Hand-over after my visit to the regional hospital authority and two of its urology clinics.

They will tender for lithotripsy workstations: a patient table, a shock wave therapy unit and a mobile X-ray C-arm, docked together to break kidney and ureter stones. Between treatment days the table serves for cystoscopy and the C-arm goes to other theatres. With follow-on orders I count on 80 sets a year.

What they ask:
- Patients up to 180 kg, lying on their back. Stones up to 100 mm deep, reached from the front or the back of the body.
- At least 35 MPa at the shock focus, 100 shocks a minute, and nothing to replace between patients; running cost is scored.
- Image centre within 3 mm of the shock focus whenever the C-arm returns. A second view at least 20° off the first, with the stone still central. Ultrasound as another way to find the stone; the clinics have scanners and ECG monitors.
- Table: 250 mm of lift, 10° head down, and 60 mm each way along and across while docked. It takes leg supports on standard 25 x 10 mm side rails.
- The docked set within 2.2 by 2.8 m, nothing fixed to the building. The C-arm passes doors 900 mm wide and 2,000 mm high. No module over 350 kg, because of old lifts.
- Three 230 V, 10 A sockets; 3,500 W altogether.
- Daily fluids and disinfectant. IEC 60601 with its parts for lithotripters, X-ray and operating tables: no tipping at 5° in any pose, or at 10° when moved.

The ceiling is €240,000 a set, so we must build it for €120,000.

We do our own milling, turning, sheet metal, welding, painting and electrical assembly. Suppliers cover castings, forgings, extrusions, plastic and rubber mouldings, composites, gears, springs, spinning, heat treatment, circuit boards and medical components.

The designer's answer:

**One point that everything must meet**

The shock focus has to coincide with the stone and with the X-ray beam. I fix it in space, 1,015 mm above the floor, and let the table bring the stone to it. The therapy unit is the reference; table and C-arm dock to it, since nothing may be fixed to the building.

For the source I weigh three principles. Spark electrodes wear out and need replacing, which the tender penalises. A piezo bowl needs a wide aperture, awkward beside an X-ray beam. I take a flat electromagnetic coil behind a lens with a 124 mm opening. A 1 µF capacitor at 16 kV stores ½ × 10⁻⁶ × 16,000² = 128 J. At two shocks a second that is 256 W, so a 300 W charger suffices.

The coil must sit close to its membrane, yet insulated. Three 0.125 mm polyimide foils see 16/0.375 = 43 kV/mm, and with 0.05 mm of resin the gap is 0.425 mm. Coil and tails are potted in a laminate carrier. I estimate 44 MPa at the focus; a hydrophone must confirm it.

**Front or back, with the patient face up**

A fixed source under the table would be simplest, but then the patient must turn over for stones reached from the front. Instead the head hangs on a curved arm whose level axis passes through the focus. A second pivot, inclined 30°, also passes through it. Neither movement shifts the focus. The arm swings over or under the table, and a vertical swivel parks it over the cabinet.

Motors on these axes would cost money and add hazards, so they move by hand. A 1,000 N gas spring on a 22 mm crank gives at most 22 Nm, which balances arm and head to within an estimated 6 Nm. The head needs 12.4 Nm to stay put. Disc springs press it on a friction disc with 1.8 kN; at a mean radius of 31.5 mm and a friction coefficient of 0.28 that drags with 16 Nm. A lever adds clamping force.

Swivel, arm and C-arm tilt share one pivot: a hollow shaft in two 32010 tapered roller bearings about 100 mm apart. Someone leaning on the head with 400 N at 630 mm makes 250 Nm; with the weight of arm and head I reckon with 400 Nm, or 4 kN per bearing. Sharing gives 240 identical housings a year. They are turned and bored from both ends. The arm is sand cast in A356, because its curve would waste most of a billet; draft runs from its middle plane, and only the seats are machined.

**A table with a hole where it is loaded**

Head and beam need the space under the trunk, so the pedestal stands at the head end and the top cantilevers. A central column would block both. A lift-out window, 460 mm long, opens the far side, leaving the near beam to carry the foot end. With 1,800 N acting 440 mm beyond the cross tie, the moment is 792 Nm. The 70 x 40 x 5 tube in S355 has 11.9 cm³, so bending is 66 MPa. Torsion from a centred patient, 1,800 N × 325 mm, adds 26 MPa of shear. Combined, the patient's load alone leaves a factor above four to yield. The boards in the beam's way are foam between laminate skins.

The patient's centre can lie 665 mm from the lift screw: 1.77 kN × 0.665 m = 1.17 kNm. Runners 96 mm apart on two rails each take 6.1 kN, and about 8 kN with the top's own weight. Size 25 guides are rated near 36 kN at rest.

The lift raises roughly 3.2 kN; its 200 W gearmotor and Tr24x5 screw are rated 4.2 kN at 10 mm/s. The screw locks itself, so there is no brake. A 51103 thrust bearing carries the load past the gearbox.

Tilt needs about 1.5 kNm. A 16 kN actuator 140 mm from the pins gives 2.24 kNm. At 15° about 270 kg pulls the length slide with 690 N, against 1,000 N from a 60 W gearmotor and Tr16x4 screw. The cross slide uses the same drive and meets only friction.

**A C-arm that returns to the same place**

Camera tracking could align the beam, but a hard dock is cheaper and has nothing to calibrate daily. An eccentric wedges the cart's tongue against its slot and pulls its ears home. Swing and reach then go to adjustable stops, which move the beam 26 mm and 10 mm each way during commissioning. Lowering the column 90 mm puts the tilt axis on the focus, so a tilted view stays centred. Orbiting doesn't; the lift must correct it.

The arc is a hollow 6063 extrusion, 85 x 70 mm, rolled soft, aged, then milled true along its grooves. A welded steel arc would spend the 350 kg limit on overhung weight. Spring-steel strips line the grooves, because rollers would mark aluminium. A 4.3 kg bar inside brings the C's centre of mass within an estimated 2 mm of the orbit axis: 62 kg × 9.81 × 0.002 = 1.2 Nm to hold. Tilt needs about 8 Nm at 25°, by hand. Swing turns on a crossed roller bearing and reach runs on two size 20 rails.

The column lift reuses the table's drive; column, cross arm and C weigh about 1.5 kN against 4.2 kN. At full reach the C hangs 525 mm beyond the nose castor, so four 11 kg steel plates sit under the cart's tail. More weight would help stability but eat the mass limit.

**What eighty sets a year will pay for**

- Frames are laser-cut plate and sawn tube, welded. The seats of the lift and reach rails are milled 1 mm deep afterwards, because welding pulls them; the table's slides sit on ground plates.
- Flat covers are bent, painted sheet. Skirt and shroud overlap so fluids run off.
- Only six cover shapes justify injection moulds: hub, head, wheel house, camera cover, and the X-ray tube's hood and pan. They have 3 mm walls, 1° draft and notch edges leaning 3°, where the mould halves shut.
- The two large lids are vacuum formed with 5° draft.
- The intensifier shell is spun. Source rings, housing and lens are turned; pads are foamed and the water cushion is pressed in silicone.

I buy guides, drives, castors, water units, intensifier, monitor and pulse components. The X-ray monoblock is 2.2 kW because that alone draws 9.6 A from a 10 A socket; beside the cart's other loads its inverter is held to 2 kW.

**Leads, assembly and service**

A 40 mm sleeve carries the triaxial pulse cable, water and vacuum to the head; its slack lies in the cabinet. A hose loop feeds the C. Link leads join all three stop buttons in one loop. Contact bumpers, a safety mat and a safety edge halt the drives.

Chassis are welded and painted first, then rails, lift drives and carriages go on. Pivots, slide spindles and the source are built aside. Pedestal, hub and cart are covered before the table's slides, the therapy arm and the cross arm go on; the cabinet's panels and the C's covers follow. The beam is set on the focus after docking; thread locker then keeps the swing's stop screws, the reach's buffers and all their nuts from turning, since each turn would move the beam 10 mm at the swing and 1 mm at the reach. Cabinet panels unscrew for service, and two couplings fill and drain the water tank.

**Check against the tender**

- 180 kg: to be tested with a proof load; the beam, guides and drives worked out above carry it.
- Stone depth: to be tested on a torso dummy. I expect about 120 mm from above or below, but the head comes in obliquely from the flank, 61° off upright over the table, not straight from the front. Its contact ring stands 140 mm from the focus, so many very heavy patients have stones beyond reach. Changing sides means swinging the arm before the patient lies down. I must ask the clinics whether the flank will do for stones they want reached from the front; an upright head would block the X-ray beam. Only the flank beside the cabinet is reached, so the other kidney is missed. For that one the patient must lie the other way round, which takes a headrest on the table's foot rails, in the leg holders' place. The head then lies beyond the table's foot, so the headrest's frame and clamps have to be worked out; the reach is then to be tested.
- 35 MPa: to be tested. 100 shocks a minute: the charger allows 120; the coil's heating is to be tested. By design nothing is replaced between patients, but that isn't shown until the life of coil and membrane is tested; the running cost is to be worked out from it.
- Image within 3 mm: to be tested over repeated dockings. Second view: 25° expected, docked only toward the table's head; to be tested. Ultrasound: to be tested; a ring on the head aims a probe at the focus. ECG: an insulated socket takes the trigger from the clinics' monitors; untested as yet.
- Lift: met, 300 mm against 250 mm, with the table undocked; docked, the intensifier leaves less room above a patient. Head down: 15°, but only above 80 mm of lift, so missed at the lowest height. While the tilt key is held, the drive board therefore first raises the table to 80 mm, which takes up to 8 s. It does so only undocked, since the rise could press a patient against the therapy head or the intensifier; docked, the user lifts the table first with its own key. The tilt raises only the table's foot end, so a patient who lies the other way round goes head up: for him head down is missed. It would take a tilt that also lowers the foot end; whether the buyer needs that is still to be asked.
- Docked travel: 75 mm lengthwise against 60 mm, met with the head parked. With the head in the window it probably falls short toward the table's head: at mid-travel the focus lies only 117 mm from the window's foot end, and the head's contact ring is 238 mm across. The room left has to be worked out, and the window lengthened if need be. Across, also met with the head parked: the table goes 75 mm outward but only 45 mm toward the cabinet, which leaves 36 mm between the safety edge and the cabinet's lid. Together that is 120 mm, or 60 mm each way from a middle 15 mm out; ending at 40 mm would fall 5 mm short. At that middle the focus lies 24 mm off the top's centre line, on the cabinet's side, where the kidney in reach is. With the head in the window this too is to be tested.
- Side rails and leg supports: met for fit, with rails of 25 x 10 mm as asked; the holders need a load test.
- Floor area: met, about 2.0 by 2.4 m of the 2.2 by 2.8 m allowed, with the legs out and the slides at their ends. Nothing is fixed to the building.
- Doors: met, about 750 mm wide and 1.70 m high with the column down, for openings of 900 mm and 2.00 m.
- Module mass: to be weighed; the C-arm, the heaviest, is near 321 kg with its four tail plates. The set's pieces add up to about 820 kg.
- Power: X-ray, table lift, charger and monitor make 2.6 kW; with small loads and losses, the 3,500 W is to be tested. At full power the C-arm would miss its 10 A socket: inverter, monitor and image memory would take 2,200 + 90 + 40 W, or 10.1 A, during an exposure. So the inverter is held to 2,000 W, and the keypad locks the column lift's keys meanwhile: 2,130 W, or 9.3 A, at the price of longer exposures. That leaves out small loads, losses and the inverter's power factor, so the current is to be measured and the limit lowered if it passes 10 A.
- Tipping at 5°: to be tested. The undocked C-arm is at its worst at full reach, swing and lift, with the castors swivelled inward, where their trail of up to 30 mm narrows the base. Three tail plates would leave about 6° there, so it has four. From the masses of its pieces I then put its centre of mass 755 mm up and 115 mm inside the line from nose to side castor. Less the 30 mm, 85 mm remain, or 6.4°: still a thin margin. Moved with the column down and the reach drawn in, it has 170 mm at a height of 560 mm, or about 17°. The undocked table with a patient sitting on its side edge, and the therapy unit with its arm out, still need the same sum. The 10° transport case, fluids, disinfectant on the plastic covers and the rest of IEC 60601 are to be tested.
- Working apart: the table and the C-arm each run alone once undocked. With the C-arm away the therapy unit is dead, so ultrasound-only treatment isn't possible, and the table must be undocked for cystoscopy. If the clinics want shocks without the C-arm, which I have yet to ask, the stop loop must be able to close without it.
- €120,000: not costed; bought parts and our own hours have to be added up. Hand-moved axes, shared pivots and drives, the hard dock and sheet covers serve it.

The model that follows doesn't have the headrest yet. That, the answers still needed from the buyer and the clinics, and the sums still open above hold up its release.

design.py (build123d, millimetres) builds the pieces and their assembly, and ends with product, the parts list, where each made piece names the folder of its shop programs. Part 1 of 7:

FILE: design.py
"""Lithotripsy workstation: patient table, shock wave therapy unit and mobile X-ray C-arm, docked together."""

import functools
import itertools
import math
from contextlib import contextmanager

from build123d import *


UP, DOWN, RIGHT, LEFT, BACK, FRONT = (0, 0, 1), (0, 0, -1), (1, 0, 0), (-1, 0, 0), (0, 1, 0), (0, -1, 0)
CUT = Mode.SUBTRACT
PITCH = {3: 0.5, 4: 0.7, 5: 0.8, 6: 1, 8: 1.25, 10: 1.5, 12: 1.75, 16: 2}
CLEAR = {3: 3.4, 4: 4.5, 5: 5.5, 6: 6.6, 8: 9, 10: 11}
CLINCH = {4: (7.9, 5.4), 5: (8.7, 6.4)}  # body and shank of self-clinching nuts
PIN_SEAT, PIN_SLIP = {6: 5.98, 8: 7.98, 10: 9.98}, 6.02  # reamed for pressed dowels m6, and for the free end of a 6 mm dowel


def grid(xs, ys, zs):
    """Every point with one of the xs, ys and zs."""
    return list(itertools.product(*(v if isinstance(v, (tuple, list, range)) else (v,) for v in (xs, ys, zs))))


def pm(half, middle=0):
    return middle - half, middle + half


def polar(r, angle, centre=(0, 0)):
    return centre[0] + r * math.cos(math.radians(angle)), centre[1] + r * math.sin(math.radians(angle))


def ring(r, angles, z):
    return [(*polar(r, a), z) for a in angles]


def shifted(spots, way, by):
    return [tuple(Vector(p) + Vector(way) * by) for p in spots]


def leaning(angle, along, across=0):
    """(x, z) of a point on a line from the focus that leans by angle from +z toward +x."""
    s, c = math.sin(math.radians(angle)), math.cos(math.radians(angle))
    return along * s + across * c, along * c - across * s


# ---- Sizes shared by the three modules ----
DOWEL_L = 20
DIAMOND_D, DIAMOND_LAND, DIAMOND_FLANK = 5.98, 1, 30  # the second pin of each pair is relieved, and takes up 0.12 each way in the holes' distance
DIAMOND_COLLAR, DIAMOND_RECESS = (8, 1.5), (8.5, 2)  # its collar sets how deep it is pressed, and is caught in a recess under the mating face
CASTOR_H, CASTOR_D = 128, 100
CHASSIS_T = 15
CHASSIS_TOP = CASTOR_H + CHASSIS_T
SKIN = 1.5  # sheet of the covers
EDGE_BREAK = 0.3  # the cut edges of metal blanks are brushed to this radius before bending and coating, and drawn square
WALL, DRAFT = 3, 1  # moulded covers; degrees
LID_T, DRIP_EDGE = 3.1, 5  # formed lids: what is left of their sheets, and the upright rim
SLOPE = math.tan(math.radians(DRAFT))
SHUT_OFF, NOTCH_OUT = 3, 20  # the edges of the covers' notches lean by so many degrees, for the mould's halves shut there; how far a notch's cut runs out past the wall
NOTCH_SLOPE = math.tan(math.radians(SHUT_OFF))
ROOT_R = WALL / 2  # inside corners between moulded walls
CLEAT = (20, 12)  # square, thickness
TONGUE, TONGUE_RAMP = (40, 250, 12), (15, 4)  # docking tongue, and the angle and rise that take it over an uneven floor
DOCK, DOCK_ROOM = (80, 50, 32), 2.5
DOCK_SCREWS = grid(pm(30), pm(14), DOCK[2])
TONGUE_EARS, DOCK_MOUTH = (10, 15), 4  # each tongue is pushed home until its ears meet the dock; the lead-in of the dock's slot
SWITCH_LUG, SWITCH_LUG_Z, SWITCH_LUG_GAP = (30, 26, 5), 12, 25  # on each tongue, for the switch that senses the dock's face: its size, its hole, and its way from that face
# The C-arm's dock, about its eccentric, which wedges the tongue against the slot's far wall and draws its ears home
CAM_D, CAM_THROW, CAM_JOURNAL, CAM_PUSH, CAM_SHORT, CAM_OPEN = 24, 4, 35, -30, 30, -120  # it pushes along CAM_PUSH, and stands CAM_SHORT before dead centre
CAM_AT, CAM_STOP_R, CAM_STOP_ANGLE, CAM_SLOT = polar(CAM_THROW, CAM_PUSH - CAM_SHORT), 26, -45, 5
CAM_BLOCK, CAM_TONGUE_X, NOTCH_R = ((-38, 72), (-80, 35), 42), 30, 16
CAM_BLOCK_SCREWS = grid((-27, 62), (-66, 22), CAM_BLOCK[2] - 10)

# Lift mast, in its own frame: its face lies on x = 0, and the rails face +x
MAST_W, MAST_D, MAST_T, MAST_R = 320, 110, 8, 10
MAST_RAILS = pm(120)
RAIL_25 = dict(w=23, h=22, block=(84, 48, 40), holes=(35, 35), thread=(6, 8))  # profile rail, size 25, with runners HGH25CA
RAIL_20 = dict(w=20, h=17.5, block=(76, 44, 30), holes=(36, 32), thread=(5, 6))  # profile rail, size 20, with runners HGH20CA
SEAT, SEAT_R = 1, 8  # depth and corner of the milled seats of rails and runners
RUNNER_X = RAIL_25["block"][2] - SEAT
RAIL_FOOT, RAIL_STEP = 4, 60
TABLE_MAST_H, CART_MAST_H = 493.5, 617
TABLE_RAIL, CART_RAIL = 486, 594
TABLE_BLOCKS, CART_BLOCKS = (50, 146), (192, 292)
MAST_TOP_SCREWS = grid((-30, -90), pm(MAST_W / 2 - MAST_T / 2), 0)
ELECTRICS_X, ELECTRICS_Y, ELECTRICS_Z, ELECTRICS_T = -85, MAST_W / 2 - MAST_T - 0.1, (40, 440), 2
ELECTRICS_SCREWS = (-60, (80, 400))
SUPPLY_AT, DRIVE_BOARD_AT = 110, 320
DRIVE_BOARD, CONTROL_BOARD, BOARD_T, BOARD_EDGE, STANDOFF = (220, 130), (160, 100), 1.6, 5, 8
DRIVE_SOCKETS = {"lift": (78, 55), "tilt": (30, 55), "length": (-30, 55), "cross": (-78, 55), "supply": (88, -55), "stop": (64, -55), "keys": (28, -55),
                 "lift sensors": (-20, -55), "tilt sensors": (-42, -55), "length sensors": (-64, -55), "cross sensors": (-86, -55),
                 "link": (-92, -22), "guard": (-66, -22), "dock": (-96, -36), "contactor": (16, -8)}
CONTROL_SOCKETS = {"supply": (-56, 40), "stop": (-28, 40), "keys": (22, 40), "ecg": (52, 40), "water": (-46, -40), "lasers": (-16, -40), "generator": (22, -40), "fan": (54, -40),
                   "table link": (68, 24), "cart link": (68, -8), "guard": (70, -24)}
MAST_WAY = (-50, 24)  # hole for the lift motor's cable
GEARBOX_SCREWS = grid(pm(35), pm(35), 0)
LIFT_NUT_SCREWS = ring(25, range(45, 360, 90), 0)
LIFT_LEAD, SLIDE_LEAD, LIFT_NUT_H = 5, 4, 46
OVERRUN, SCREW_STOP_T = 4, 6  # from a limit switch to the hard stop on the screw's end
SWITCH_HOLE, SWITCH_GAP = 8.5, 2

# Level slides: rails of size 20, and a screw drive that hangs at the plate's edge
SLIDE_RAIL, SLIDE_BLOCKS, SLIDE_H = 415, pm(70), 30
SLIDE_RAIL_SCREWS = range(-180, 181, RAIL_STEP)
SCREW_Z, SCREW_OFF = 5, 26
BEARING_BLOCK_X, MOTOR_BRACKET_X = (112, 134), (170, 182)
BRACKET_SCREWS_Y, BRACKET_FOOT, BRACKET_END = (36, 51), 14, 60
BLOCK_SCREWS_Y, BLOCK_DOWELS_Y, BLOCK_END = (41.5, 52), (33, 60.5), 67  # a dowel and a diamond pin take the screw's thrust and its twist from the bearing block
SCREW_BEARING_SEAT = 27.98  # 28 N7 for bearings 6001
SLIDE_MOTOR_SCREWS = [(MOTOR_BRACKET_X[0], *polar(17.5, a, (0, SCREW_Z))) for a in range(45, 360, 90)]
NUT_BLOCK_SCREWS = grid(0, pm(15), SLIDE_H)

# Pivot of the parking swivel, the therapy arm and the C-arm's tilt; z = 0 is its seat
PIVOT_D, PIVOT_FLANGE, PIVOT_TAIL, PIVOT_FACE = 110, (150, 16), -124, 34
PIVOT_BEARINGS = (-4, -108)
PIVOT_SCREWS = ring(65, range(0, 360, 60), 0)
OUTPUT_SCREWS = grid(pm(27), pm(27), PIVOT_FACE)
OUTPUT_PILOT, OUTPUT_DOWELS = 40, grid(0, pm(38), PIVOT_FACE)  # a dowel and a diamond pin set the hub on the parking swivel
COLLAR_T, COLLAR_R, COLLAR_ANGLES = 20, 46, (180, 230, 280)
BRAKE_AT = (38, 22, PIVOT_TAIL - COLLAR_T / 2)
SHAFT_END = PIVOT_TAIL - COLLAR_T - 2
STOP_DISC_T, STOP_DISC_SCREWS, CABLE_WAY = 8, ring(17.25, range(45, 360, 90), SHAFT_END), 20
ARM_RANGE, TILT_RANGE = (-50, 165), (-165, 165)

# ---- Table; its origin is on the floor under the pedestal ----
BASE_X, BASE_T, LEG_Y, LEG = (-240, 840), 12, 235, (100, 30)
BASE_Z = CASTOR_H + LEG[1]
BASE_TOP = BASE_Z + BASE_T
TABLE_CASTORS_X, CASTOR_BLOCK = (-185, 780), 90
BASE_TIES_X = (-64, 190)
PEDESTAL = (218, 258, 665)  # half length, half width, top
SKIRT_X, SKIRT_GAP, SKIRT_Z = -115, 6, (335, 697)
SKIRT_SCREWS = ((90, 190), 674)
# A shroud hangs from the tilting plate and laps over the skirt at every tilt, with less than 8 between them
SHROUD_X, SHROUD_Y, SHROUD_Z, SHROUD_TAIL = (20, PEDESTAL[0] + SKIRT_GAP + 6), PEDESTAL[1] + SKIRT_GAP + 7, (635, 700), 682
PEDESTAL_SCREWS_Z = BASE_TOP + CLEAT[0] / 2
TABLE_MAST_X, TABLE_SCREW_X = -60, 60
CARRIAGE_X, CARRIAGE_Y, CARRIAGE_Z, CARRIAGE_T = (TABLE_MAST_X + RUNNER_X - SEAT, 208), 200, (176, 683), 8
GUSSET, GUSSET_T = (130, 104), 10  # behind each runner: along the flange and along the web
GUARD_Z, GUARD_Y, GUARD_SCREWS = (361, CARRIAGE_Z[1]), PEDESTAL[1] - 4, (5, pm(100))
LID_GAP, LID_LIP = 3, 14  # between the pedestal's lid and the carriage, and the lid's upturned edge
MAT_X, MAT_Y, MAT_T, MAT_WAY = (6 - PEDESTAL[0], -36), PEDESTAL[1] - 8, 8, (-195, 120, PEDESTAL[2])
TILT_REST = (10, 70)
SHELF_Z, SHELF_T = 276, 15
TILT_AT, TILT_BLOCK_T, TILT_PLATE_Z, TILT_PLATE_Y = (40, 660), 20, (701, 715), 186
TILT_SCREWS = grid(pm(30, TILT_AT[0]), pm(TILT_PLATE_Y - TILT_BLOCK_T / 2), TILT_PLATE_Z[1])
TILT_PIN_SCREWS = pm(16.5)
SHROUD_SCREWS = grid(SHROUD_X[1], (-160, 0, 160), sum(TILT_PLATE_Z) / 2)
ACTUATOR_X, CLEVIS_H, CLEVIS_SCREWS = 180, 35, grid(0, pm(36), 10)
ACTUATOR_Z = (SHELF_Z + SHELF_T + CLEVIS_H, TILT_PLATE_Z[0] - CLEVIS_H)
LENGTH_T, STAGE_T = 11, 10
LENGTH_MID, LENGTH_RAILS, LENGTH_NUT_X = 20, pm(115), -80
LENGTH_PLATE_X, LENGTH_PLATE_Y, LENGTH_PLATE_Z = 165, 245, TILT_PLATE_Z[1] + SLIDE_H
LENGTH_TOP = LENGTH_PLATE_Z + LENGTH_T
CROSS_RAILS, CROSS_NUT_Y = (-100, 140), 100
CARRIER_Z = LENGTH_TOP + SLIDE_H - SEAT
APRON_SCREWS = grid(pm(140), -232, LENGTH_TOP)
TABLE_LIFT, TABLE_TILT, TABLE_TRAVEL = 300, 15, 75
TOP_X, TOP_Y, TOP_Z = (-245, 1000), 360, 815
BEAM, HEAD_BEAM, TOP_TIE, TOP_TIE_X = (70, 40, 5), (30, 40, 4), (60, 30, 4), 210  # the near beam carries the foot end in bending and torsion
WINDOW_X, WINDOW_Y, LEDGE = (260, 720), -125, 15  # treatment window
CLEAR_Y, LEDGE_END = (WINDOW_Y + LEDGE, 205), WINDOW_X[1] + 30  # between these the top has no steel from the window's head end to the foot beam
WINDOW_PANE, FOOT_PANE, PANE_CORE, PANE_SKIN = (285, WINDOW_X[1] - 11), (WINDOW_X[1] + 10, 885), 15, 2  # the boards are sandwiches there, like 1.9 mm of aluminium to the rays
BOARD_SCREWS = [(x, y, CARRIER_Z) for x, y in [*itertools.product((-190, 249), pm(274)), (580, -274), (910, -230), (910, 230), (733, -160), (733, 235)]]
WINDOW_PINS = grid((WINDOW_X[0] + 8.5, WINDOW_X[1] - 8.5), 235, CARRIER_Z)
PAD_T, BOLSTER = 45, (-45, 210, 640, 115)  # middle, width, length, height
SIDE_RAIL, RAIL_BOSS = (10, 25), 15  # operating table rail 25 x 10
SIDE_RAIL_Y, SIDE_RAIL_Z = TOP_Y + RAIL_BOSS + SIDE_RAIL[0] / 2, TOP_Z - SIDE_RAIL[1] / 2
SIDE_RAILS = {"Near head rail": (-1, -245, 440), "Near foot rail": (-1, 450, 1000), "Far head rail": (1, -245, 250), "Far foot rail": (1, 730, 1000)}
SAFETY_EDGE, DOCKED_CROSS = (30, 15, 4), -45  # how far it stands out, its height and its foot; docked, the controller ends the cross travel here, 36 from the cabinet's lid: 60 each way from a middle 15 out
TABLE_DOCK, TABLE_EARTH = (420, 510), (-190, -160, BASE_TOP)

# Leg holders; a holder's frame lies on its pivot, with x along the table and y up
HOLDER_Z, HOLDER_Y, HOLDER_RISE, HOLDER_RANGE = 885, 431, 28, (-20, 35)
HOLDERS = {"near": (-1, 920, 365, -50), "far": (1, 960, 335, 45)}  # side, clamp's x, shell's place on the rod, its splay
CLAMP_OUT, HOLDER_PLATE_T, HOLDER_STOP_R, HOLDER_SLOT = 25, 10, 28, 8.5
HOLDER_SCREWS = grid(pm(18), SIDE_RAIL_Z - HOLDER_Z, 0)
STRUT_FOOT, STRUT_EYE, STRUT_BODY = (65, -70), (240, -26), 150
ROD_D, ROD_BORE, ROD_X = 20, 20.1, (18.5, 430)  # bright bar h9
ROD_PINS = grid((28, STRUT_EYE[0]), 0, 15)
KEYWAY_X, KEYWAY, SHELL_KEYS, CLAMP_SOLE = 270, (6.1, 3.2), pm(15), 23  # two dowels of the shell's clamp run in a keyway under the rod
POST_SEAT, POST_L, POST_SCREWS = 20, 72, pm(20)
SHELL_R, SHELL_T, LINER_T, SHELL_ARC = 100, 5, 20, (-85, 125)
SHELL_ENDS = ((-145, 75), (170, 125))  # tip and sagitta of the thigh end and of the calf end

# ---- Therapy unit, in the table's frame ----
CABINET_X, CABINET_Y, ROOF_Z = (-260, 320), (480, 900), 1069
CHASSIS_X = (-270, 600)
UNIT_CASTORS = grid((-190, 545), (520, 860), CASTOR_H)
POST, POST_FOOT, SHELVES_Z, DECK_T = 40, 12, (420, 720), 3
POSTS = grid((CABINET_X[0] + SKIN + POST / 2, CABINET_X[1] - SKIN - POST / 2), (CABINET_Y[0] + SKIN + POST / 2, CABINET_Y[1] - SKIN - POST / 2), CHASSIS_TOP)
CABINET_TOP = ROOF_Z + DECK_T + LID_T
PANEL_Z, PANEL_SCREWS_Z, PANEL_RETURN = (CHASSIS_TOP + 2, 1050), (200, 600, 1000), 14
TOP_NOSE, TOP_RIM = -385, 1051
ROOF_SCREWS = grid((-180, 240), (560, 820), CABINET_TOP)
GRILLE_X, GRILLE_Z = (-175, 20), (850, 1030)
GRILLE_SCREWS = grid((GRILLE_X[0] - 10, GRILLE_X[1] + 10), CABINET_Y[0], (GRILLE_Z[0] + 15, GRILLE_Z[1] - 15))
FAN_AT, FAN_SCREWS = (sum(GRILLE_X) / 2, sum(GRILLE_Z) / 2), pm(52.5)
SLEEVE_AT, SLEEVE_D, SHELF_WAYS = (70, 530), 40, ((-210, -120), (30, 270))
SLACK_Z, SLACK_LOOP = 870, ((285, 855), (-215, 855), (-165, 550))  # the sleeve's slack lies round the cabinet, and pays out for the head under the table
TRAY_X, TRAY_Y = (-45, 270), (530, 850)
PULSE_BOX = (30, 700, 440, 260, 200)  # middle x and y, length, width, height
CONTROL_BOARD_AT, UNIT_EARTH = (130, 690), (-225, 570, CHASSIS_TOP)
SWIVEL = (500, 630)
LASER_WAY = (CABINET_X[1], SWIVEL[1], 640)  # the lasers' cable leaves the cabinet
UPRIGHT, NOSE_X, NOSE_W, NOSE_TOP = 140, 592, 180, 857
NOSE_SCREWS_X = (360, 560)
FOCUS_Z, FOCUS_REACH = 1015, 630
HUB_T, HUB_X, HUB_W, HUB_TOP = 15, SWIVEL[0] - 66, 156, 1105
HUB_FOOT_Z = NOSE_TOP + PIVOT_FACE
HUB_COVER_X, HUB_COVER_W, HUB_COVER_Z = (402, 625), 174, (NOSE_TOP + 3, 1150)
HUB_COVER_SCREWS = (HUB_X + HUB_T / 2, (940, 1080))
# A gas spring under a crank on the arm's shaft balances arm and head, whose moment also rises with the sine of the angle
CRANK, ANCHOR, BALANCE_FACE, BALANCE_OUT, EYE = 22, 140, HUB_X - SHAFT_END + STOP_DISC_T, 16, (10, 10)  # pins above and below the axis; the eyes' bore and width
BALANCE_PINS = grid(BALANCE_FACE, SWIVEL[1], (FOCUS_Z - ANCHOR, FOCUS_Z + CRANK))
DISPLAY_AT = (30, 835)
WATER_PORTS = grid(20, CABINET_Y[1], (180, 385))  # drain and filler
DOCK_PLATE_X, DOCK_PLATE_Y = (450, 790), (735, 1100)
DOCK_PLATE_TOP = CHASSIS_TOP + 15
DOCK_PLATE_SCREWS = grid((480, 575), (770, 890), DOCK_PLATE_TOP)
CART_DOCK = (700, 1060)

# Curved arm and head, about the focus: x toward the hub, z along the head's axis
ARM_FOOT = HUB_X - PIVOT_FACE - (SWIVEL[0] - FOCUS_REACH)
ARM_DEPTH, ARM_W, ARM_CENTRE, ARM_SWEEP = 44, 58, (250, 45), 105
ARM_R = ARM_FOOT - ARM_DEPTH / 2 - 3 - ARM_CENTRE[0]
ARM_BOSS = (100, 50)
LASER_ANGLES = (25, 65)
HEAD_LEAN, HEAD_SEAT, DISC_T, HEAD_BOSS, HEAD_RANGE = 30, 292, 4, (76, 76), (-45, 210)  # inclined pivot
# Turned to FLANK, the head looks out from under its arm, 33 degrees off the arm's axis: it meets the flank from above (arm at OVER_TABLE) or from below (arm at 160), beside the upright X-ray beam
FLANK, OVER_TABLE = 200, -45
HEAD_STOP_R, HEAD_STOP_D, HEAD_STOP_GROOVE, DISC_BORE = 20, 8, 8, 50  # a dowel of the bracket runs in a groove of the arm, inside the friction disc
# Disc springs press the bracket on the disc with 1.8 kN: it drags with 16 N m against the head's 12.4, so the head stays when its lever is eased
DRAG_BEARING, DRAG_SPRING, DRAG_NUT, HEAD_CUP = (35, 4), (40, 4.3), (32, 6), 22  # across and high; the cup washer spans the three
HEAD_FRONT, HEAD_REAR, HEAD_R, HEAD_COVER = 157, 250, 105, (115, 181, 310)
LENS_Z, LENS_D, STACK_D, STACK_Z = (160, 184), 140, 176, 194
LENS_VERTEX, LENS_OPENING, SOUND_RATIO = 180, 62, 1520 / 2730  # speeds of sound in warm water and in acrylic
FACING_Z, FACING_T, MEMBRANE_T, FOIL_T, WIRE_D, CARRIER_TOP, STACK_TOP = 202, 0.2, 0.3, 0.125, 2, 225, 237
MEMBRANE_Z, FOILS, RESIN_T, RESIN_R = FACING_Z + FACING_T, 3, 0.05, 69  # three polyimide foils and a skin of resin part 16 kV from the membrane, and keep the coil close to it
SEAL_DEPTH = 1.55
COIL_TURNS, COIL_PITCH, COIL_START_R = 18, 2.8, 12  # all turns lie behind the lens's opening
COIL_RADII, COIL_OFFSET = [round(COIL_START_R + k * COIL_PITCH / 2, 1) for k in range(2 * COIL_TURNS)], COIL_PITCH / 4  # half circles about two centres
COIL_TAIL, HEAD_EARTH = (COIL_RADII[-1] + COIL_OFFSET, 7), (10, -55, STACK_TOP)
# Both tails are soldered to the socket before it is potted in the carrier; the rear ring then goes over the socket and seals the coil's room
FEED_BORE, RETURN_WAY, RETURN_Z = 20, 8, 217  # the live tail's bore, and the width and height of the return's channel
SOCKET_BODY, SOCKET_FLANGE, SOCKET_STEM = 24, (36, 4), (14, 211)  # across; across and thick; the insulator across, and its tip
VACUUM_AT, WEEP_ANGLES = (-70.4, 0, STACK_TOP), (45, 180, 275)  # the degasser's pump holds the membrane on the foils with 0.8 bar; a leak at a fitting runs out through the weep holes
STACK_SCREWS = ring(82, [22.5 + a for a in range(0, 360, 45)], STACK_TOP)
PORT_ANGLES, PORT_R, PORT_Z = (90, 135, 225), 96, 189
HEAD_SLEEVE_AT = (-45, 274)  # angle and height at which the sleeve enters the cover
SLEEVE_CLAMP_X, SLEEVE_CLAMP_TOP = (86, 99), 290  # the clamp on the housing's rim takes the sleeve's pull
SLEEVE_CLAMP_SCREWS = grid(sum(SLEEVE_CLAMP_X) / 2, pm(27), HEAD_REAR)
CUSHION_R, CUSHION_TIP, CUSHION_RING_Z = 72, 72, 146
CUSHION_SCREWS = ring(94, range(0, 360, 60), CUSHION_RING_Z)
BUMPER_T, BUMPER_WAY, HEAD_BUMPER_R = 6, polar(94, 260), (76, HEAD_COVER[0] + 4)  # the contact ring round the cushion stands out beyond the cover, so it touches first at any lean; the way of its lead
HEAD_BRACKET_SCREWS = ring(96.5, (-16, 0, 16), HEAD_REAR)
HEAD_COVER_ANGLES, HEAD_COVER_SCREWS_Z, COVER_SPACER = (70, 180, 290), 226, 6
PROBE_RING_Z, PROBE_AZIMUTH, PROBE_RANGE, PROBE_STOP_R = (HEAD_FRONT + 0.2, HEAD_FRONT + 20.2), 135, (-60, 150), 110.5
PROBE_LEAN, PROBE_GUIDE, PROBE_SLEEVE, PROBE_TRAVEL = 52, (228, 262), (225, 365), 100
PROBE_GUIDE_SCREWS = grid(135, pm(14), PROBE_RING_Z[1])

# ---- C-arm; the cart's origin is on the floor under its column ----
COLUMN_AT, COLUMN_D = (880, 1310), 90
CART_X, CART_Y, DECK_Z = 205, (-100, 330), (CHASSIS_TOP + CART_MAST_H, CHASSIS_TOP + CART_MAST_H + 10)
WING_X, WING_Y, WHEEL_HOUSE_HEM, WHEEL_HOUSE_TOP = 370, (-134, 60), 35, 283
CART_LEG, CART_LEG_Y, CART_NOSE = (120, 80), (-555, -92), -690
RAMP_Y, RAMP_TOP = -340, 245
CART_CASTORS, NOSE_CASTOR = [*grid(pm(280), sum(WING_Y) / 2, CASTOR_H), (0, 265, CASTOR_H)], (0, -645, CASTOR_H)
WEIGHT_X, WEIGHT_Y, WEIGHT_T, WEIGHTS = 195, (70, 320), 20, 4  # under the cart's tail, against the overhung arc
WEIGHT_SCREWS = grid(pm(135), (130, 235), CASTOR_H)
CART_MAST_Y, CART_SCREW_AT = 100, (78, -45)
CART_SIDE_SCREWS_Y, CART_FRONT_SCREWS_X = (-50, 290), pm(182)
CART_HOSE_AT, CART_CORD_AT, CART_STOP_AT, KEYPAD_AT, CART_EARTH = (-110, -50), (-150, -20), (70, 150), (0, 255), (178, 222, CHASSIS_TOP)
PUSH_HANDLE_D, PUSH_HANDLE_FEET = 16, grid(pm(170), 295, DECK_Z[1])  # the feet pass through the lid and stand on the deck
COLUMN_SHELF_Z, SADDLE_Z, COLUMN_PLATE_Z, COLUMN_TOP = 388, 474, (295, 497), 962
SADDLE_T, SADDLE_BORE = 20, COLUMN_D + 0.2
COLUMN_DOWELS = ring(39, (0, 180), COLUMN_SHELF_Z + SHELF_T)
COLUMN_SCREWS, CAP_SCREWS = ring(39, range(45, 360, 90), COLUMN_SHELF_Z), ring(39, range(18, 360, 36), COLUMN_TOP)
CART_LIFT, SWING, REACH, CART_ROLL, TABLE_ROLL = (-140, 260), 12, 200, 1200, 800
AXIS_Z, CROSS_ARM, CROSS_ARM_T, CROSS_ARM_Y = 1105, 130, 6, (-338, 310)
CROSS_ARM_FOOT = AXIS_Z - CROSS_ARM / 2
SLEW_Z, SLEW_H, SLEW_BORES = COLUMN_TOP + 13, 22, (9.5, 5.4)  # bearing RU124X: its rings are flush, each with ten counterbored holes for M5
SLEW_SEAT, SLEW_RELIEF = 114, 134  # each ring touches only its own plate
SLEW_INNER_SCREWS, SLEW_OUTER_SCREWS = ring(97 / 2, range(0, 360, 36), SLEW_Z), ring(148 / 2, range(18, 360, 36), SLEW_Z)
SWING_PLATE_Z = (SLEW_Z + SLEW_H, CROSS_ARM_FOOT + SEAT - SLIDE_H)
LOCK_BAR, SWING_RIM, SWING_LOCK_Z, REACH_LOCK_Z = (40, 20), 118, COLUMN_TOP + 6, 1025  # the levers of swing and reach sit in blocks of this bar
# The beam is set on the focus by the screws that end the swing (26 to each side, 10 a turn) and by the buffers that end the reach (10 each way, 1 a turn), each locked by a nut; once the beam is set, these screws, the buffers and all their nuts get thread locker too
HORN_X, HORN_Y, SWING_SCREW_Y = (LOCK_BAR[0] / 2 + 3, LOCK_BAR[0] / 2 + 21), (SWING_RIM + 1, SWING_RIM + 21), SWING_RIM + 11
REACH_RAIL, REACH_ANVIL_Y, BUFFER_L, BUFFER_NOSE = 445, (30, 60), 60, 18
REACH_RAILS, HOOD, HOOD_T = pm(40), (84, 100, 1184), 4
HOOD_SCREWS_Y, REACH_STOP = pm(75), (25, 15, 26)
MONITOR_Y, POLE_Y, MONITOR_Z, MONITOR = -290, -260, 1488, (345, 320, 300)
MONITOR_ARM, MONITOR_ARM_Y = 100, (-316, -100)
POLE_TOP, POLE_WAY_Z = MONITOR_Z - MONITOR_ARM, 1230
MONITOR_SCREWS, LAMP_AT = grid(pm(32), (5, 130), 0), (0, -55, MONITOR[1])

# Arc and carrier, about the arc's centre: x toward the cart, y up
ARC_Y, ARC_R, ARC_W, GROOVE_R, GROOVE_DEPTH, ROLLER_D, ROLLER_THROW = 255, (520, 605), 70, 584, 12, 22, 0.25
ORBIT_RANGE, ROLLER_ANGLES, ORBIT_LOCK_ANGLE, CARRIER_ANGLES = (-75, 45), (2, -8, -22, -32), -15, (7, -36)
ROLLER_STOP = math.degrees((ROLLER_D / 2 + 5) / GROOVE_R)
ORBIT_STOPS = ring(GROOVE_R, (ROLLER_ANGLES[0] - ORBIT_RANGE[0] + ROLLER_STOP, ROLLER_ANGLES[-1] - ORBIT_RANGE[1] - ROLLER_STOP), 0)
TRACK_T, TRACK_ANGLE, TRACK_R = 2, 80, pm(ROLLER_D / 2 + ROLLER_THROW + 0.05, GROOVE_R)  # hard steel strips line both flanks of each groove
GROOVE_SPAN, ROLLER_STUD = (TRACK_R[0] - TRACK_T, TRACK_R[1] + TRACK_T), 12
FLOOR_T, FLOOR_Z, DETENT_ANGLE = 1.5, ARC_W / 2 - GROOVE_DEPTH, -3  # a hard strip lines each groove's floor, whose face lies at FLOOR_Z
TRIM_BAR, TRIM_ANGLES, OUTER_WALL = 25, (-12, 74), 7  # a bar in the arc's outer chamber brings the C's centre of mass onto the axes of orbit and tilt
TRIM_SCREW_ANGLES = (TRIM_ANGLES[0] + 5, sum(TRIM_ANGLES) / 2, TRIM_ANGLES[1] - 5)
DUCT_R, HOSE_ANGLE, HOSE_D = ARC_R[0] + 26, -10, 28
CARRIER_W, CHEEK_T = 76, 10
CARRIER_BACK = COLUMN_AT[1] + CROSS_ARM_Y[0] - 12 - PIVOT_FACE - ARC_Y
CHEEK_SCREWS, BACK_SCREWS = grid((627, 655), pm(54), 0), [(*polar(642, -19), 0), (*polar(625, -32), 0)]

# Tube and intensifier, about the beam, with heights from the floor
BEAM_Y, END_PLATE_T = 95, 15
END_PLATE_Y = ARC_Y - BEAM_Y - END_PLATE_T
INTENSIFIER_Z, INTENSIFIER_D, NECK_D, HOLDER_PLATE_Z = (1366, 1760), 265, 190, (1590, 1610)
GRID_RING_TOP, GRAB_RING_R = 1382, 150
GRID_BUMPER_R, GRID_BUMPER_WAY = (106, 138), (0, 116)  # the contact ring under the intensifier, and the way of its lead
INTENSIFIER_SCREWS = ring(70, range(45, 360, 90), HOLDER_PLATE_Z[1])
GRID_SCREWS = ring(114, range(45, 360, 90), INTENSIFIER_Z[0])
HOLDER_PLATE_SCREWS = grid(pm(28), ARC_Y - BEAM_Y, sum(HOLDER_PLATE_Z) / 2)
HOOD_BOX_W, CAMERA_COVER_SCREWS_Z = 100, 1660
TUBE_W, TUBE_Y, TUBE_Z, WAIST_Z = 152, (-155, 154), (320, 650), 520
COLLAR_TOP, BEAM_WINDOW, TUBE_BUMPER_WAY = TUBE_Z[1] + 18, (96, 1.5), (0, 40)  # the window shuts the collar against fluids
MONOBLOCK_W, MONOBLOCK_Z = 132, (335, 570)
MONOBLOCK_SCREWS = grid(pm(49), ARC_Y - BEAM_Y, (460, 550))
BAND_X, BAND_SCREWS = TUBE_W / 2 + SKIN + 0.1, ((-100, 100), pm(9, WAIST_Z))
GATE_ROOM = 1  # behind the band's front, for the gate marks of hood and pan

# Docked, the beam meets the shock focus when swing, reach and park stand at their stops and the orbit at its detent; the lift then brings the tilt's axis to the focus
DOCK_WAY = Vector(*SWIVEL) - Vector(*COLUMN_AT)
BEAM_WAY = Vector(*polar(1, 270 - SWING))
BEAM_OUT = DOCK_WAY.dot(BEAM_WAY) + math.sqrt(FOCUS_REACH**2 - DOCK_WAY.cross(BEAM_WAY).length**2)
WORK_REACH = round(BEAM_OUT - (COLUMN_AT[1] - BEAM_Y), 1)
PARK_RANGE = (0, round((DOCK_WAY - BEAM_WAY * BEAM_OUT).get_angle(Vector(RIGHT)), 1))
REACH_RANGE, REACH_MID = (WORK_REACH - REACH, WORK_REACH), WORK_REACH - REACH / 2
REACH_BUFFERS = [((0, y + end, REACH_LOCK_Z), way) for y, end, way in zip(REACH_ANVIL_Y, REACH_RANGE, (FRONT, BACK))]  # each buffer's nose, and the way to its tail

# Bought units with two fixing ears: length, width, height
UNITS = {"Supply": (215, 110, 45), "Transformer": (180, 180, 100), "Tank": (130, 130, 220), "Pump": (120, 70, 80), "Degasser": (64, 64, 190), "Cooler": (140, 70, 160),
         "Valve block": (96, 76, 70), "Charger": (220, 105, 130), "Capacitor": (160, 105, 150), "Pulse switch": (80, 80, 150), "Discharge relay": (110, 60, 90),
         "Ecg isolator": (100, 70, 35), "Inverter": (290, 66, 300), "Contactor": (70, 44, 80), "Image memory": (84, 60, 280), "Camera": (70, 70, 100), "Collimator": (110, 110, 60), "Keypad": (200, 90, 14)}
EAR, EAR_T = 9, 3
VALVES, VALVE_PORT = {"vent": -32, "drain": 0, "fill": 32}, (28, 40)  # each valve has a port toward the head and one toward the tank: their distance from its middle, and their height
# Where they stand: x, y and turn
ON_CHASSIS = {"Transformer": (-150, 690, 90)}
ON_TRAY = {"Tank": (50, 770, 0), "Pump": (50, 660, 0), "Degasser": (205, 790, 0), "Cooler": (215, 640, 90), "Valve block": (60, 575, 0)}
IN_PULSE_BOX = {"Charger": (-50, 765, 0), "Capacitor": (-80, 635, 0), "Pulse switch": (130, 635, 0), "Discharge relay": (165, 765, 0)}
ON_SHELF = {"Supply": (-100, 790, 0), "Ecg isolator": (150, 820, 0)}
IN_CART = {"Inverter": (0, 282, 0), "Image memory": (-158, -20, 90), "Contactor": (178, 16, 90)}

# ---- Materials and finishes ----
S235, S355, DC01, C45, STAINLESS = "mild steel S235", "structural steel S355", "steel DC01", "steel C45", "stainless steel 304"
CRMO, ALU, ALU_SHEET, ALU_PROFILE, LAMINATE = "alloy steel 42CrMo4", "aluminium 6061-T6", "aluminium 5052-H32", "aluminium 6063-T6", "phenolic laminate"
WHITE, DARK, GREY, BLACK, SLATE = "#dde4ea paint", "#2a2e36 paint", "#9aa6b4 paint", "#141518 paint", "#62789a paint"
WHITE_PLASTIC, BLUE, BLACK_PLASTIC, GREY_PLASTIC = "#dde4ea plastic", "#22469a plastic", "#151619 plastic", "#8c98a6 plastic"
ZINC, BRIGHT, ANODISED = "zinc steel", "stainless steel", "aluminium"
PIECES = {}


def titled(make):
    return make.__name__.removeprefix("make_").replace("_", " ").capitalize()


def made(material, finish, **more):
    """Lists a piece that the shop makes."""
    def listed(make):
        PIECES[titled(make)] = dict(folder=make.__name__.removeprefix("make_"), material=material, finish=finish, **more)
        return functools.cache(make)
    return listed


def bought(name, finish, grams=None, material="steel", **more):
    """Lists a piece that is bought."""
    def listed(make):
        PIECES[titled(make)] = dict(bought=name, finish=finish, **(dict(grams=grams, material=material) if grams else {}), **more)
        return functools.cache(make)
    return listed


def threads(spots, way, d, depth, male=False, pitch=None):
    """Threads that start at the spots and run against way."""
    return [{"male": male, "d": d, "pitch": pitch or PITCH[d], "from": list(a), "to": list(b)} for a, b in zip(spots, shifted(spots, way, -depth))]


# ---- Sketches and features ----
def outline(corners):
    """A sketch through corners (x, y) or (x, y, radius); (x, y, "arc") is a point on an arc between its neighbours."""
    points, ends = [Vector(*c[:2]) for c in corners], []
    for k, (corner, p) in enumerate(zip(corners, points)):
        if corner[2:] == ("arc",):
            ends.append([None, p])
        elif corner[2:] and corner[2]:
            a, b = (points[k - 1] - p).normalized(), (points[(k + 1) % len(points)] - p).normalized()
            half = math.radians(a.get_angle(b)) / 2
            ends.append([p + a * (corner[2] / math.tan(half)), p + (a + b).normalized() * (corner[2] / math.sin(half) - corner[2]), p + b * (corner[2] / math.tan(half))])
        else:
            ends.append([p])
    edges = []
    for k, end in enumerate(ends):
        after = ends[(k + 1) % len(ends)]
        if end[0] is None:
            edges.append(Edge.make_three_point_arc(ends[k - 1][-1], end[1], after[0]))
            continue
        if len(end) == 3:
            edges.append(Edge.make_three_point_arc(*end))
        if after[0] is not None and (after[0] - end[-1]).length > 1e-6:
            edges.append(Edge.make_line(end[-1], after[0]))
    return Face(Wire(edges))


def oblong(xs, ys, r=0):
    return outline([(xs[0], ys[0], r), (xs[1], ys[0], r), (xs[1], ys[1], r), (xs[0], ys[1], r)])


def disc(d, at=(0, 0)):
    return Face(Wire.make_circle(d / 2, Plane((*at, 0))))


def arc_slot(r, angles, width):
    """A slot with round ends, about the origin."""
    (a, b), half = angles, width / 2
    tip = lambda angle, turn: (*polar(half, angle + turn, polar(r, angle)), "arc")
    return outline([polar(r + half, a), (*polar(r + half, (a + b) / 2), "arc"), polar(r + half, b), tip(b, 90), polar(r - half, b), (*polar(r - half, (a + b) / 2), "arc"), polar(r - half, a), tip(a, -90)])


def strip(path, t, r):
    """The section of a sheet t thick that lies left of path, with bends of inner radius r."""
    points, near, far = [Vector(*p) for p in path], [], []
    ways = [(b - a).normalized() for a, b in zip(points, points[1:])]
    for k, p in enumerate(points):
        a, b = ways[max(k - 1, 0)], ways[min(k, len(ways) - 1)]
        q = p + Vector(-a.Y - b.Y, a.X + b.X) * (t / (1 + a.dot(b)))
        turn = a.cross(b).Z
        radii = (0, 0) if abs(turn) < 1e-9 else (r + t, r) if turn > 0 else (r, r + t)
        near.append((p.X, p.Y, radii[0]))
        far.append((q.X, q.Y, radii[1]))
    return outline(near + far[::-1])


def pad(sketch, axis, span, mode=Mode.ADD):
    """Extrudes a sketch over span along "x" (drawn in y, z), "y" (in x, z) or "z" (in x, y)."""
    plane, way = {"x": (Plane.YZ.offset(span[0]), RIGHT), "y": (Plane.XZ.offset(-span[0]), BACK), "z": (Plane.XY.offset(span[0]), UP)}[axis]
    extrude(plane * sketch, span[1] - span[0], dir=way, mode=mode)


def block(xs, ys, zs, r=0, mode=Mode.ADD):
    pad(oblong(xs, ys, r), "z", zs, mode)


def drafted(sketch, span, mode=Mode.ADD, plane=Plane.XY):
    """Extrudes a sketch from the first height of span to the second, narrowing by the draft."""
    extrude(plane.offset(span[0]) * sketch, abs(span[1] - span[0]), dir=plane.z_dir * math.copysign(1, span[1] - span[0]), taper=DRAFT, mode=mode)


def turned(profile, at=Location(), mode=Mode.ADD):
    """Revolves corners (r, z) about z."""
    revolve(at * (Plane.XZ * outline(profile)), Axis(at), mode=mode)


def aimed(spots, way):
    return [Plane(p, z_dir=way).location for p in spots]


def pegs(spots, way, d, length, mode=Mode.ADD):
    """Cylinders that rise from the spots along way."""
    with Locations(aimed(spots, way)):
        Cylinder(d / 2, length, align=(Align.CENTER, Align.CENTER, Align.MIN), mode=mode)


def holes(spots, way, d, depth, sink=0, proud=0):
    """Holes from spots on a face that looks along way; sink is a countersink's diameter, proud the rise of a curved face."""
    pegs(shifted(spots, way, -depth), way, d, depth + proud, CUT)
    if sink:
        with Locations(aimed(spots, way)):
            Cone(d / 2, sink / 2, (sink - d) / 2, align=(Align.CENTER, Align.CENTER, Align.MAX), mode=CUT)


def sunk(spots, way, m, depth, proud=0):
    """Holes for countersunk screws, ISO 10642."""
    holes(spots, way, CLEAR[m], depth, round(2.24 * m + 0.1, 1), proud)


def blind(spots, way, d, depth, proud=0):
    """Drilled holes that end in the drill's point."""
    holes(spots, way, d, depth, proud=proud)
    with Locations(aimed(shifted(spots, way, -depth), way)):
        Cone(0, d / 2, 0.3 * d, align=(Align.CENTER, Align.CENTER, Align.MAX), mode=CUT)


def dowel_seats(spots, way, depth):
    """Reamed holes for a dowel and a diamond pin; the second has the recess for the collar."""
    holes(spots, way, PIN_SEAT[6], depth)
    blind(spots[1:], way, *DIAMOND_RECESS)


def tapped(spots, way, m, depth, proud=0, pitch=None):
    """Blind threads, drilled three pitches deeper."""
    pitch = pitch or PITCH[m]
    blind(spots, way, round(m - pitch, 2), depth + 3 * pitch)
    holes(spots, way, m, depth, proud=proud)


def tube_section(w, h, t):
    return oblong(pm(w / 2), pm(h / 2), 1.5 * t) - oblong(pm(w / 2 - t), pm(h / 2 - t), 0.5 * t)


def walk(start, heading, toward, moves):
    """The centre line of a bent bar; moves are ("FEED", mm), ("TURN", degrees) and ("BEND", degrees, radius)."""
    at, heading, toward, edges = Vector(start), Vector(heading).normalized(), Vector(toward).normalized(), []
    for kind, size, *radius in moves:
        if kind == "FEED":
            edges.append(Edge.make_line(at, at := at + heading * size))
        elif kind == "TURN":
            toward = toward.rotate(Axis((0, 0, 0), heading), size)
        else:
            centre, pole = at + toward * radius[0], Axis((0, 0, 0), heading.cross(toward))
            edges.append(Edge.make_three_point_arc(at, centre - toward.rotate(pole, size / 2) * radius[0], at := centre - toward.rotate(pole, size) * radius[0]))
            heading, toward = heading.rotate(pole, size), toward.rotate(pole, size)
    return Wire(edges)


def backward(moves):
    """The mirrored half of a symmetric bar."""
    return [("TURN", -move[1]) if move[0] == "TURN" else move for move in moves[::-1]]


def bent(d, start, heading, toward, moves, wall=0):
    section = disc(d) - disc(d - 2 * wall) if wall else disc(d)
    sweep(Plane(start, z_dir=heading) * section, walk(start, heading, toward, moves))


def top_edges(part):
    return part.faces().sort_by(Axis.Z)[-1].outer_wire().edges()


def ears(name, at=(0, 0, 0), z=0):
    """The fixing holes of a unit that stands at (x, y, turn)."""
    return [(*polar(UNITS[name][0] / 2 + EAR, at[2] + a, at[:2]), z) for a in (0, 180)]


def board_screws(size):
    return grid((0, *pm(size[0] / 2 - BOARD_EDGE)), pm(size[1] / 2 - BOARD_EDGE), 0)


def within(frame, spots):
    return [tuple((frame * Pos(p)).position) for p in spots]


def block_screws(rail, places):
    """The tapped holes of carriages that stand at places."""
    return [p for place in places for p in within(place, grid(pm(rail["holes"][0] / 2), pm(rail["holes"][1] / 2), rail["block"][2]))]


def mast_rail_screws(length):
    return [30 + k * RAIL_STEP for k in range(int((length - 30) // RAIL_STEP) + 1)]


def rail_bosses(name):
    _, a, b = SIDE_RAILS[name]
    return (a + 50, (a + b) / 2, b - 50) if b - a > 400 else (a + 50, b - 50)


# ---- Frames ----
TABLE_MAST = Pos(TABLE_MAST_X, 0, BASE_TOP)
CART = Pos(*COLUMN_AT, 0)
CART_MAST = Pos(0, CART_MAST_Y, CHASSIS_TOP) * Rot(0, 0, -90)
ON_MAST = Plane((-SEAT, 0, 0), x_dir=UP, z_dir=RIGHT).location
LENGTH_DRIVE = Pos(LENGTH_NUT_X, -TILT_PLATE_Y - SCREW_OFF, TILT_PLATE_Z[1])
CROSS_DRIVE = Pos(-LENGTH_PLATE_X - SCREW_OFF, CROSS_NUT_Y, LENGTH_TOP) * Rot(0, 0, -90)
LENGTH_RAILS_AT = [Pos(LENGTH_MID, y, TILT_PLATE_Z[1]) for y in LENGTH_RAILS]
CROSS_RAILS_AT = [Pos(x, 0, LENGTH_TOP) * Rot(0, 0, 90) for x in CROSS_RAILS]
REACH_RAILS_AT = [Plane((x, 0, CROSS_ARM_FOOT + SEAT), x_dir=BACK, z_dir=DOWN).location for x in REACH_RAILS]
PARK_PIVOT = Pos(*SWIVEL, NOSE_TOP)
ARM_PIVOT = Plane((HUB_X, SWIVEL[1], FOCUS_Z), x_dir=UP, z_dir=LEFT).location
TILT_PIVOT = Plane((0, CROSS_ARM_Y[0] - 12, AXIS_Z), x_dir=RIGHT, z_dir=FRONT).location
FOCUS = Pos(SWIVEL[0] - FOCUS_REACH, SWIVEL[1], FOCUS_Z)
HEAD_PIVOT = Rot(0, HEAD_LEAN, 0)
SLEEVE_TURN = Rot(0, 0, HEAD_SLEEVE_AT[0])
PROBE_AXIS = Rot(0, PROBE_LEAN, 0)
ARC = Plane((COLUMN_AT[0], ARC_Y, AXIS_Z), x_dir=BACK, z_dir=RIGHT).location
X_RAY = Pos(COLUMN_AT[0], BEAM_Y, 0)


def slide_blocks(rails):
    return [rail * Pos(x, 0, 0) for rail in rails for x in SLIDE_BLOCKS]


def mast_blocks(mast, heights):
    return [mast * Pos(0, y, z) * ON_MAST for y in MAST_RAILS for z in heights]


def slide_rail_screws(rails, z=0):
    return [p for rail in rails for p in within(rail, grid(SLIDE_RAIL_SCREWS, 0, z))]


def bracket_screws(drive, z=0):
    return within(drive, grid(sum(BEARING_BLOCK_X) / 2, BLOCK_SCREWS_Y, z) + grid(sum(MOTOR_BRACKET_X) / 2, BRACKET_SCREWS_Y, z))


def block_dowels(drive=Location(), z=0):
    return within(drive, grid(sum(BEARING_BLOCK_X) / 2, BLOCK_DOWELS_Y, z))


def radial(r, angle, z):
    """A point on a cylinder about z, as a list of one spot, and the way out from there."""
    return [(*polar(r, angle), z)], (*polar(1, angle), 0)


# ---- Standard parts ----
@functools.cache
def make_screw(name):
    """A screw by its name in the list of pieces, such as "Sunk screw M6x16"."""
    kind, size = name.split(" M")
    d, length = map(int, size.split("x"))
    r, tip = d / 2, min(0.6, 0.12 * d)
    head = {3: 5.5, 4: 7, 5: 8.5, 6: 10, 8: 13, 10: 16}[d] / 2
    top, crown = {"Screw": (d, [(r, 0), (head, 0), (head, 0.9 * d), (0.9 * head, d)]),
                  "Button screw": (0.55 * d, [(r, 0), (0.95 * d, 0), (0.95 * d, 0.08 * d), (0.72 * d, 0.38 * d, "arc"), (0.38 * d, 0.55 * d)]),
                  "Sunk screw": (0, [(r, -0.62 * d), (1.12 * d, 0)]),
                  "Set screw": (0, [(r, 0)])}[kind]
    with BuildPart() as p:
        turned([(0, -length), (r - tip, -length), (r, tip - length), *crown, (0, top)])
        pad(outline([polar((0.46 if kind == "Screw" else 0.3) * d, a) for a in range(0, 360, 60)]), "z", (top - 0.45 * d, top), CUT)
    return p.part


SCREW_STANDARDS = {"Screw": "ISO4762", "Button screw": "ISO7380", "Sunk screw": "ISO10642", "Set screw": "ISO4026"}


def sleeve(outer, inner, zs):
    with BuildPart() as p:
        pad(disc(outer) - disc(inner), "z", zs)
    return p.part


def dowel(d, length):
    with BuildPart() as p:
        turned([(0, 0), (d / 2 - 0.4, 0), (d / 2, 0.8), (d / 2, length - 0.8), (d / 2 - 0.4, length), (0, length)])
    return p.part

def e_clip(groove, outer, t):
    with BuildPart() as p:
        pad(disc(outer) - disc(groove), "z", (0, t))
        block((0, outer), pm(0.42 * groove), (0, t), mode=CUT)
    return p.part


def nut(m, flats, h, insert=0):
    """A hexagon nut; insert is the height of a nylon ring's collar."""
    with BuildPart() as p:
        pad(outline([polar(flats / math.sqrt(3), a) for a in range(0, 360, 60)]) - disc(m), "z", (0, h))
        if insert:
            turned([(m / 2, h), (0.47 * flats, h), (0.4 * flats, h + insert), (m / 2, h + insert)])
    return p.part


@bought("ISO7040 M12", ZINC)
def make_holder_nut():
    return nut(12, 18, 10.8, 3.6)


@bought("ISO7040 M8", ZINC)
def make_strut_nut():
    return nut(8, 13, 6.8, 2.4)


@bought("ISO4035 M8x1", ZINC)
def make_thin_nut():
    return nut(8, 13, 4)


@bought("ISO4032 M3", ZINC)
def make_inlet_nut():
    return nut(3, 5.5, 2.4)


@bought("spring pin ISO 8752 6x30", "blackened steel", 4)
def make_rod_pin():
    return sleeve(6, 3.6, (-30, 0))


@bought("spring pin ISO 8752 4x26", "blackened steel", 1.5)
def make_coupling_pin():
    return sleeve(4, 2.4, (-26, 0))


def key_section(width=5):
    return oblong(pm(width / 2), (46, 76), width / 2)


@bought("parallel key DIN 6885 A 5x5x30", BRIGHT, 6)
def make_lift_key():
    with BuildPart() as p:
        pad(key_section(), "x", (-10, -5))
    return p.part


@bought("ISO2338 10x18", BRIGHT)
def make_holder_stop():
    return dowel(10, 18)


@bought("ISO2338 6x16", BRIGHT)
def make_stop_pin():
    return dowel(6, 16)


@bought("ISO2338 6x20", BRIGHT)
def make_dowel():
    return dowel(6, DOWEL_L)


@bought("diamond locating pin 6x20 with collar, hardened, shank m6, head f7 with lands of 1", BRIGHT, 3.5)
def make_diamond_pin():
    r, middle, land = DIAMOND_D / 2, DOWEL_L / 2, DIAMOND_LAND / 2
    rim = math.sqrt(r**2 - land**2)
    ridge = land + rim * math.tan(math.radians(DIAMOND_FLANK))
    collar, low = DIAMOND_COLLAR[0] / 2, middle - DIAMOND_RECESS[1] - 0.3 * (DIAMOND_RECESS[0] - DIAMOND_COLLAR[0])
    high = low + DIAMOND_COLLAR[1]
    with BuildPart() as p:  # x points at the round dowel
        turned([(0, 0), (2.6, 0), (3, 0.8), (3, low), (collar, low), (collar, high), (r, high), (r, DOWEL_L - 1.5), (r - 0.6, DOWEL_L), (0, DOWEL_L)])
        for s in (-1, 1):
            pad(outline([(s * x, y) for x, y in ((ridge, 0), (land, rim), (land, 4), (4, 4), (4, -4), (land, -4), (land, -rim))]), "z", (high, DOWEL_L), CUT)
    return p.part


@bought("DIN6799 9", ZINC)
def make_clevis_clip():
    return e_clip(9, 18.5, 1.1)


@bought("DIN6799 6", ZINC)
def make_strut_clip():
    return e_clip(6, 12, 0.7)


@bought("DIN6799 8", ZINC)
def make_balance_clip():
    return e_clip(8, 16, 1)


@bought("ISO2338 8x24", BRIGHT)
def make_head_stop():
    return dowel(HEAD_STOP_D, 24)


@bought("needle thrust bearing AXK2035 with two washers AS2035", BRIGHT, 18)
def make_drag_bearing():
    return sleeve(DRAG_BEARING[0], 20.1, (0, DRAG_BEARING[1]))


@bought("pair of disc springs DIN 2093 B40, 5.3 free, set to 4.3, 1.8 kN", "blackened steel", 22)
def make_drag_spring():
    (d, h), t = DRAG_SPRING, 1.5
    with BuildPart() as p:
        turned([(10.2, 0), (11, 0), (d / 2, h / 2 - t), (d / 2, h / 2 + t), (11, h), (10.2, h), (10.2, h - t), (d / 2 - 1, h / 2), (10.2, t)])
    return p.part


@bought("bearing lock nut KM4, M20x1, self-locking", "blackened steel", 19, threads=threads([(0, 0, DRAG_NUT[1])], UP, 20, DRAG_NUT[1], pitch=1))
def make_drag_nut():
    d, h = DRAG_NUT
    with BuildPart() as p:
        turned([(10, 0), (13, 0), (d / 2, 1.7), (d / 2, h), (10, h)])
        with PolarLocations(d / 2, 4):
            Box(4, 4, 3 * h, mode=CUT)
    return p.part


@bought("ISO4032 M6", ZINC)
def make_setting_nut():
    return nut(6, 10, 5.2)


@bought("STANDOFF M3x8", ZINC)
def make_standoff():
    return sleeve(4.2, 3, (0, STANDOFF))


def clinch_nut(m):
    body, shank = CLINCH[m]
    with BuildPart() as p:
        turned([(m / 2, -0.9), (shank / 2, -0.9), (shank / 2, 0), (body / 2, 0), (body / 2, 2), (m / 2, 2)])
    return p.part


@bought("CLINCH M4", ZINC)
def make_small_clinch_nut():
    return clinch_nut(4)


@bought("CLINCH M5", ZINC)
def make_clinch_nut():
    return clinch_nut(5)


@bought("BEARING 6001", BRIGHT)
def make_screw_bearing_inner():
    return sleeve(17.1, 12, (0, 8))


@bought("BEARING 6001", BRIGHT)
def make_screw_bearing_outer():
    return sleeve(28, 17.5, (0, 8))


@bought("tapered roller bearing 32010 X, 50 x 80 x 20", BRIGHT, 240)
def make_pivot_cone():
    with BuildPart() as p:
        turned([(25, 0), (32, 0), (36.5, 20), (25, 20)])
    return p.part


@bought("tapered roller bearing 32010 X, 50 x 80 x 20", BRIGHT, 130)
def make_pivot_cup():
    with BuildPart() as p:
        turned([(32.02, 0), (40, 0), (40, 15.5), (35.51, 15.5)])
    return p.part


@bought("bearing lock nut KM10, M50x1.5, self-locking", "blackened steel", 150, threads=threads([(0, 0, 11)], UP, 50, 11, pitch=1.5))
def make_lock_nut():
    with BuildPart() as p:
        turned([(25, 0), (30.5, 0), (35, 3), (35, 11), (25, 11)])
        with PolarLocations(35, 4):
            Box(5, 6, 30, mode=CUT)
    return p.part


@bought("sintered bronze bush 20 x 25 x 20", "bronze", 25, "bronze")
def make_bush():
    return sleeve(25.04, 20, (0, 20))  # r7 outside


@bought("spacer sleeve 8 x 4.3 x 6", WHITE_PLASTIC, 0.3, "PA6")
def make_cover_spacer():
    return sleeve(8, 4.3, (0, COVER_SPACER))


@bought("ORING 146x2", "black rubber")  # EPDM
def make_head_seal():
    with BuildPart() as p:
        Torus(74, 1)
    return p.part


@bought("ORING 28x2", "black rubber")  # EPDM
def make_socket_seal():
    with BuildPart() as p:
        Torus(15, 1)
    return p.part


# ---- Castors, levers and knobs ----
CASTOR, FREE_CASTOR, TRAIL = "braked swivel castor 100 mm, stem M12, 250 kg", "swivel castor 100 mm, stem M12, 250 kg", 30
STEM = threads([(0, 0, 14)], UP, 12, 14, True)


def castor_fork():
    axle = CASTOR_D / 2 - CASTOR_H
    turned([(0, 14), (6, 14), (6, 0), (22, 0), (22, -6), (32, -8), (32, -24), (0, -24)])
    for y in (-22, 17):
        pad(outline([(-24, -12), (24, -12), (TRAIL + 17, axle - 14, 10), (TRAIL - 12, axle - 14, 10)]), "y", (y, y + 5))
    pegs([(TRAIL, -25, axle)], BACK, 12, 50)


def brake_pedal(reach):
    pad(outline([(reach - 66, -12), (reach - 18, -12), (reach, -22), (reach - 2, -26), (reach - 20, -18), (reach - 66, -20)]), "y", pm(15))


def castor_wheel():
    r = CASTOR_D / 2
    with BuildPart() as p:
        turned([(6.05, -16), (14, -16), (16, -9), (34, -9), (36, -16), (r, -16, 8), (r, 16, 8), (36, 16), (34, 9), (16, 9), (14, 16), (6.05, 16)], Pos(TRAIL, 0, r - CASTOR_H) * Rot(90, 0, 0))
    return p.part


@bought(CASTOR, "#b4c4d2 paint", 600, threads=STEM)
def make_castor():
    with BuildPart() as p:
        castor_fork()
        brake_pedal(88)
    return p.part


@bought(CASTOR, "#59697a plastic", 350, "polyurethane")
def make_castor_wheel():
    return castor_wheel()


@bought(FREE_CASTOR, "#b4c4d2 paint", 520, threads=STEM)
def make_free_castor():
    with BuildPart() as p:
        castor_fork()
    return p.part


@bought(FREE_CASTOR, "#59697a plastic", 350, "polyurethane")
def make_free_castor_wheel():
    return castor_wheel()


@bought("braked twin-wheel castor 90 mm, stem M12, 200 kg", WHITE_PLASTIC, 950, threads=STEM)
def make_nose_castor():
    with BuildPart() as p:
        turned([(0, 14), (6, 14), (6, 0), (28, 0), (28, -30, 6), (0, -30)])
        pad(outline([(-24, -20), (26, -20), (50, -100, 14), (0, -100, 14)]), "y", pm(22))
        brake_pedal(80)
        for turn in (90, -90):
            turned([(0, 21), (45, 21, 4), (45, 48, 8), (20, 50), (17, 45), (0, 45)], Pos(25, 0, 45 - CASTOR_H) * Rot(turn, 0, 0))
    return p.part


def lever(stud, neck, reach):
    """An adjustable clamp lever with an M10 stud; z = 0 is its shoulder, the handle points along x."""
    with BuildPart() as p:
        turned([(0, -stud), (4.4, -stud), (5, 0.6 - stud), (5, 0), (8, 0), (8, neck), (12, neck), (11, neck + 26, 4), (0, neck + 26)])
        loft([Plane((x, 0, neck + z), x_dir=BACK, z_dir=RIGHT) * oblong(pm(w), pm(h), 4) for x, z, w, h in ((4, 14, 7, 8), (reach, 30, 10, 6))])
    return p.part


@bought("adjustable clamp lever M10x45 with long neck and thrust bearing", BLACK_PLASTIC, 230, threads=threads([(0, 0, 0)], UP, 10, 45, True))
def make_brake_lever():
    return lever(45, 72, 95)
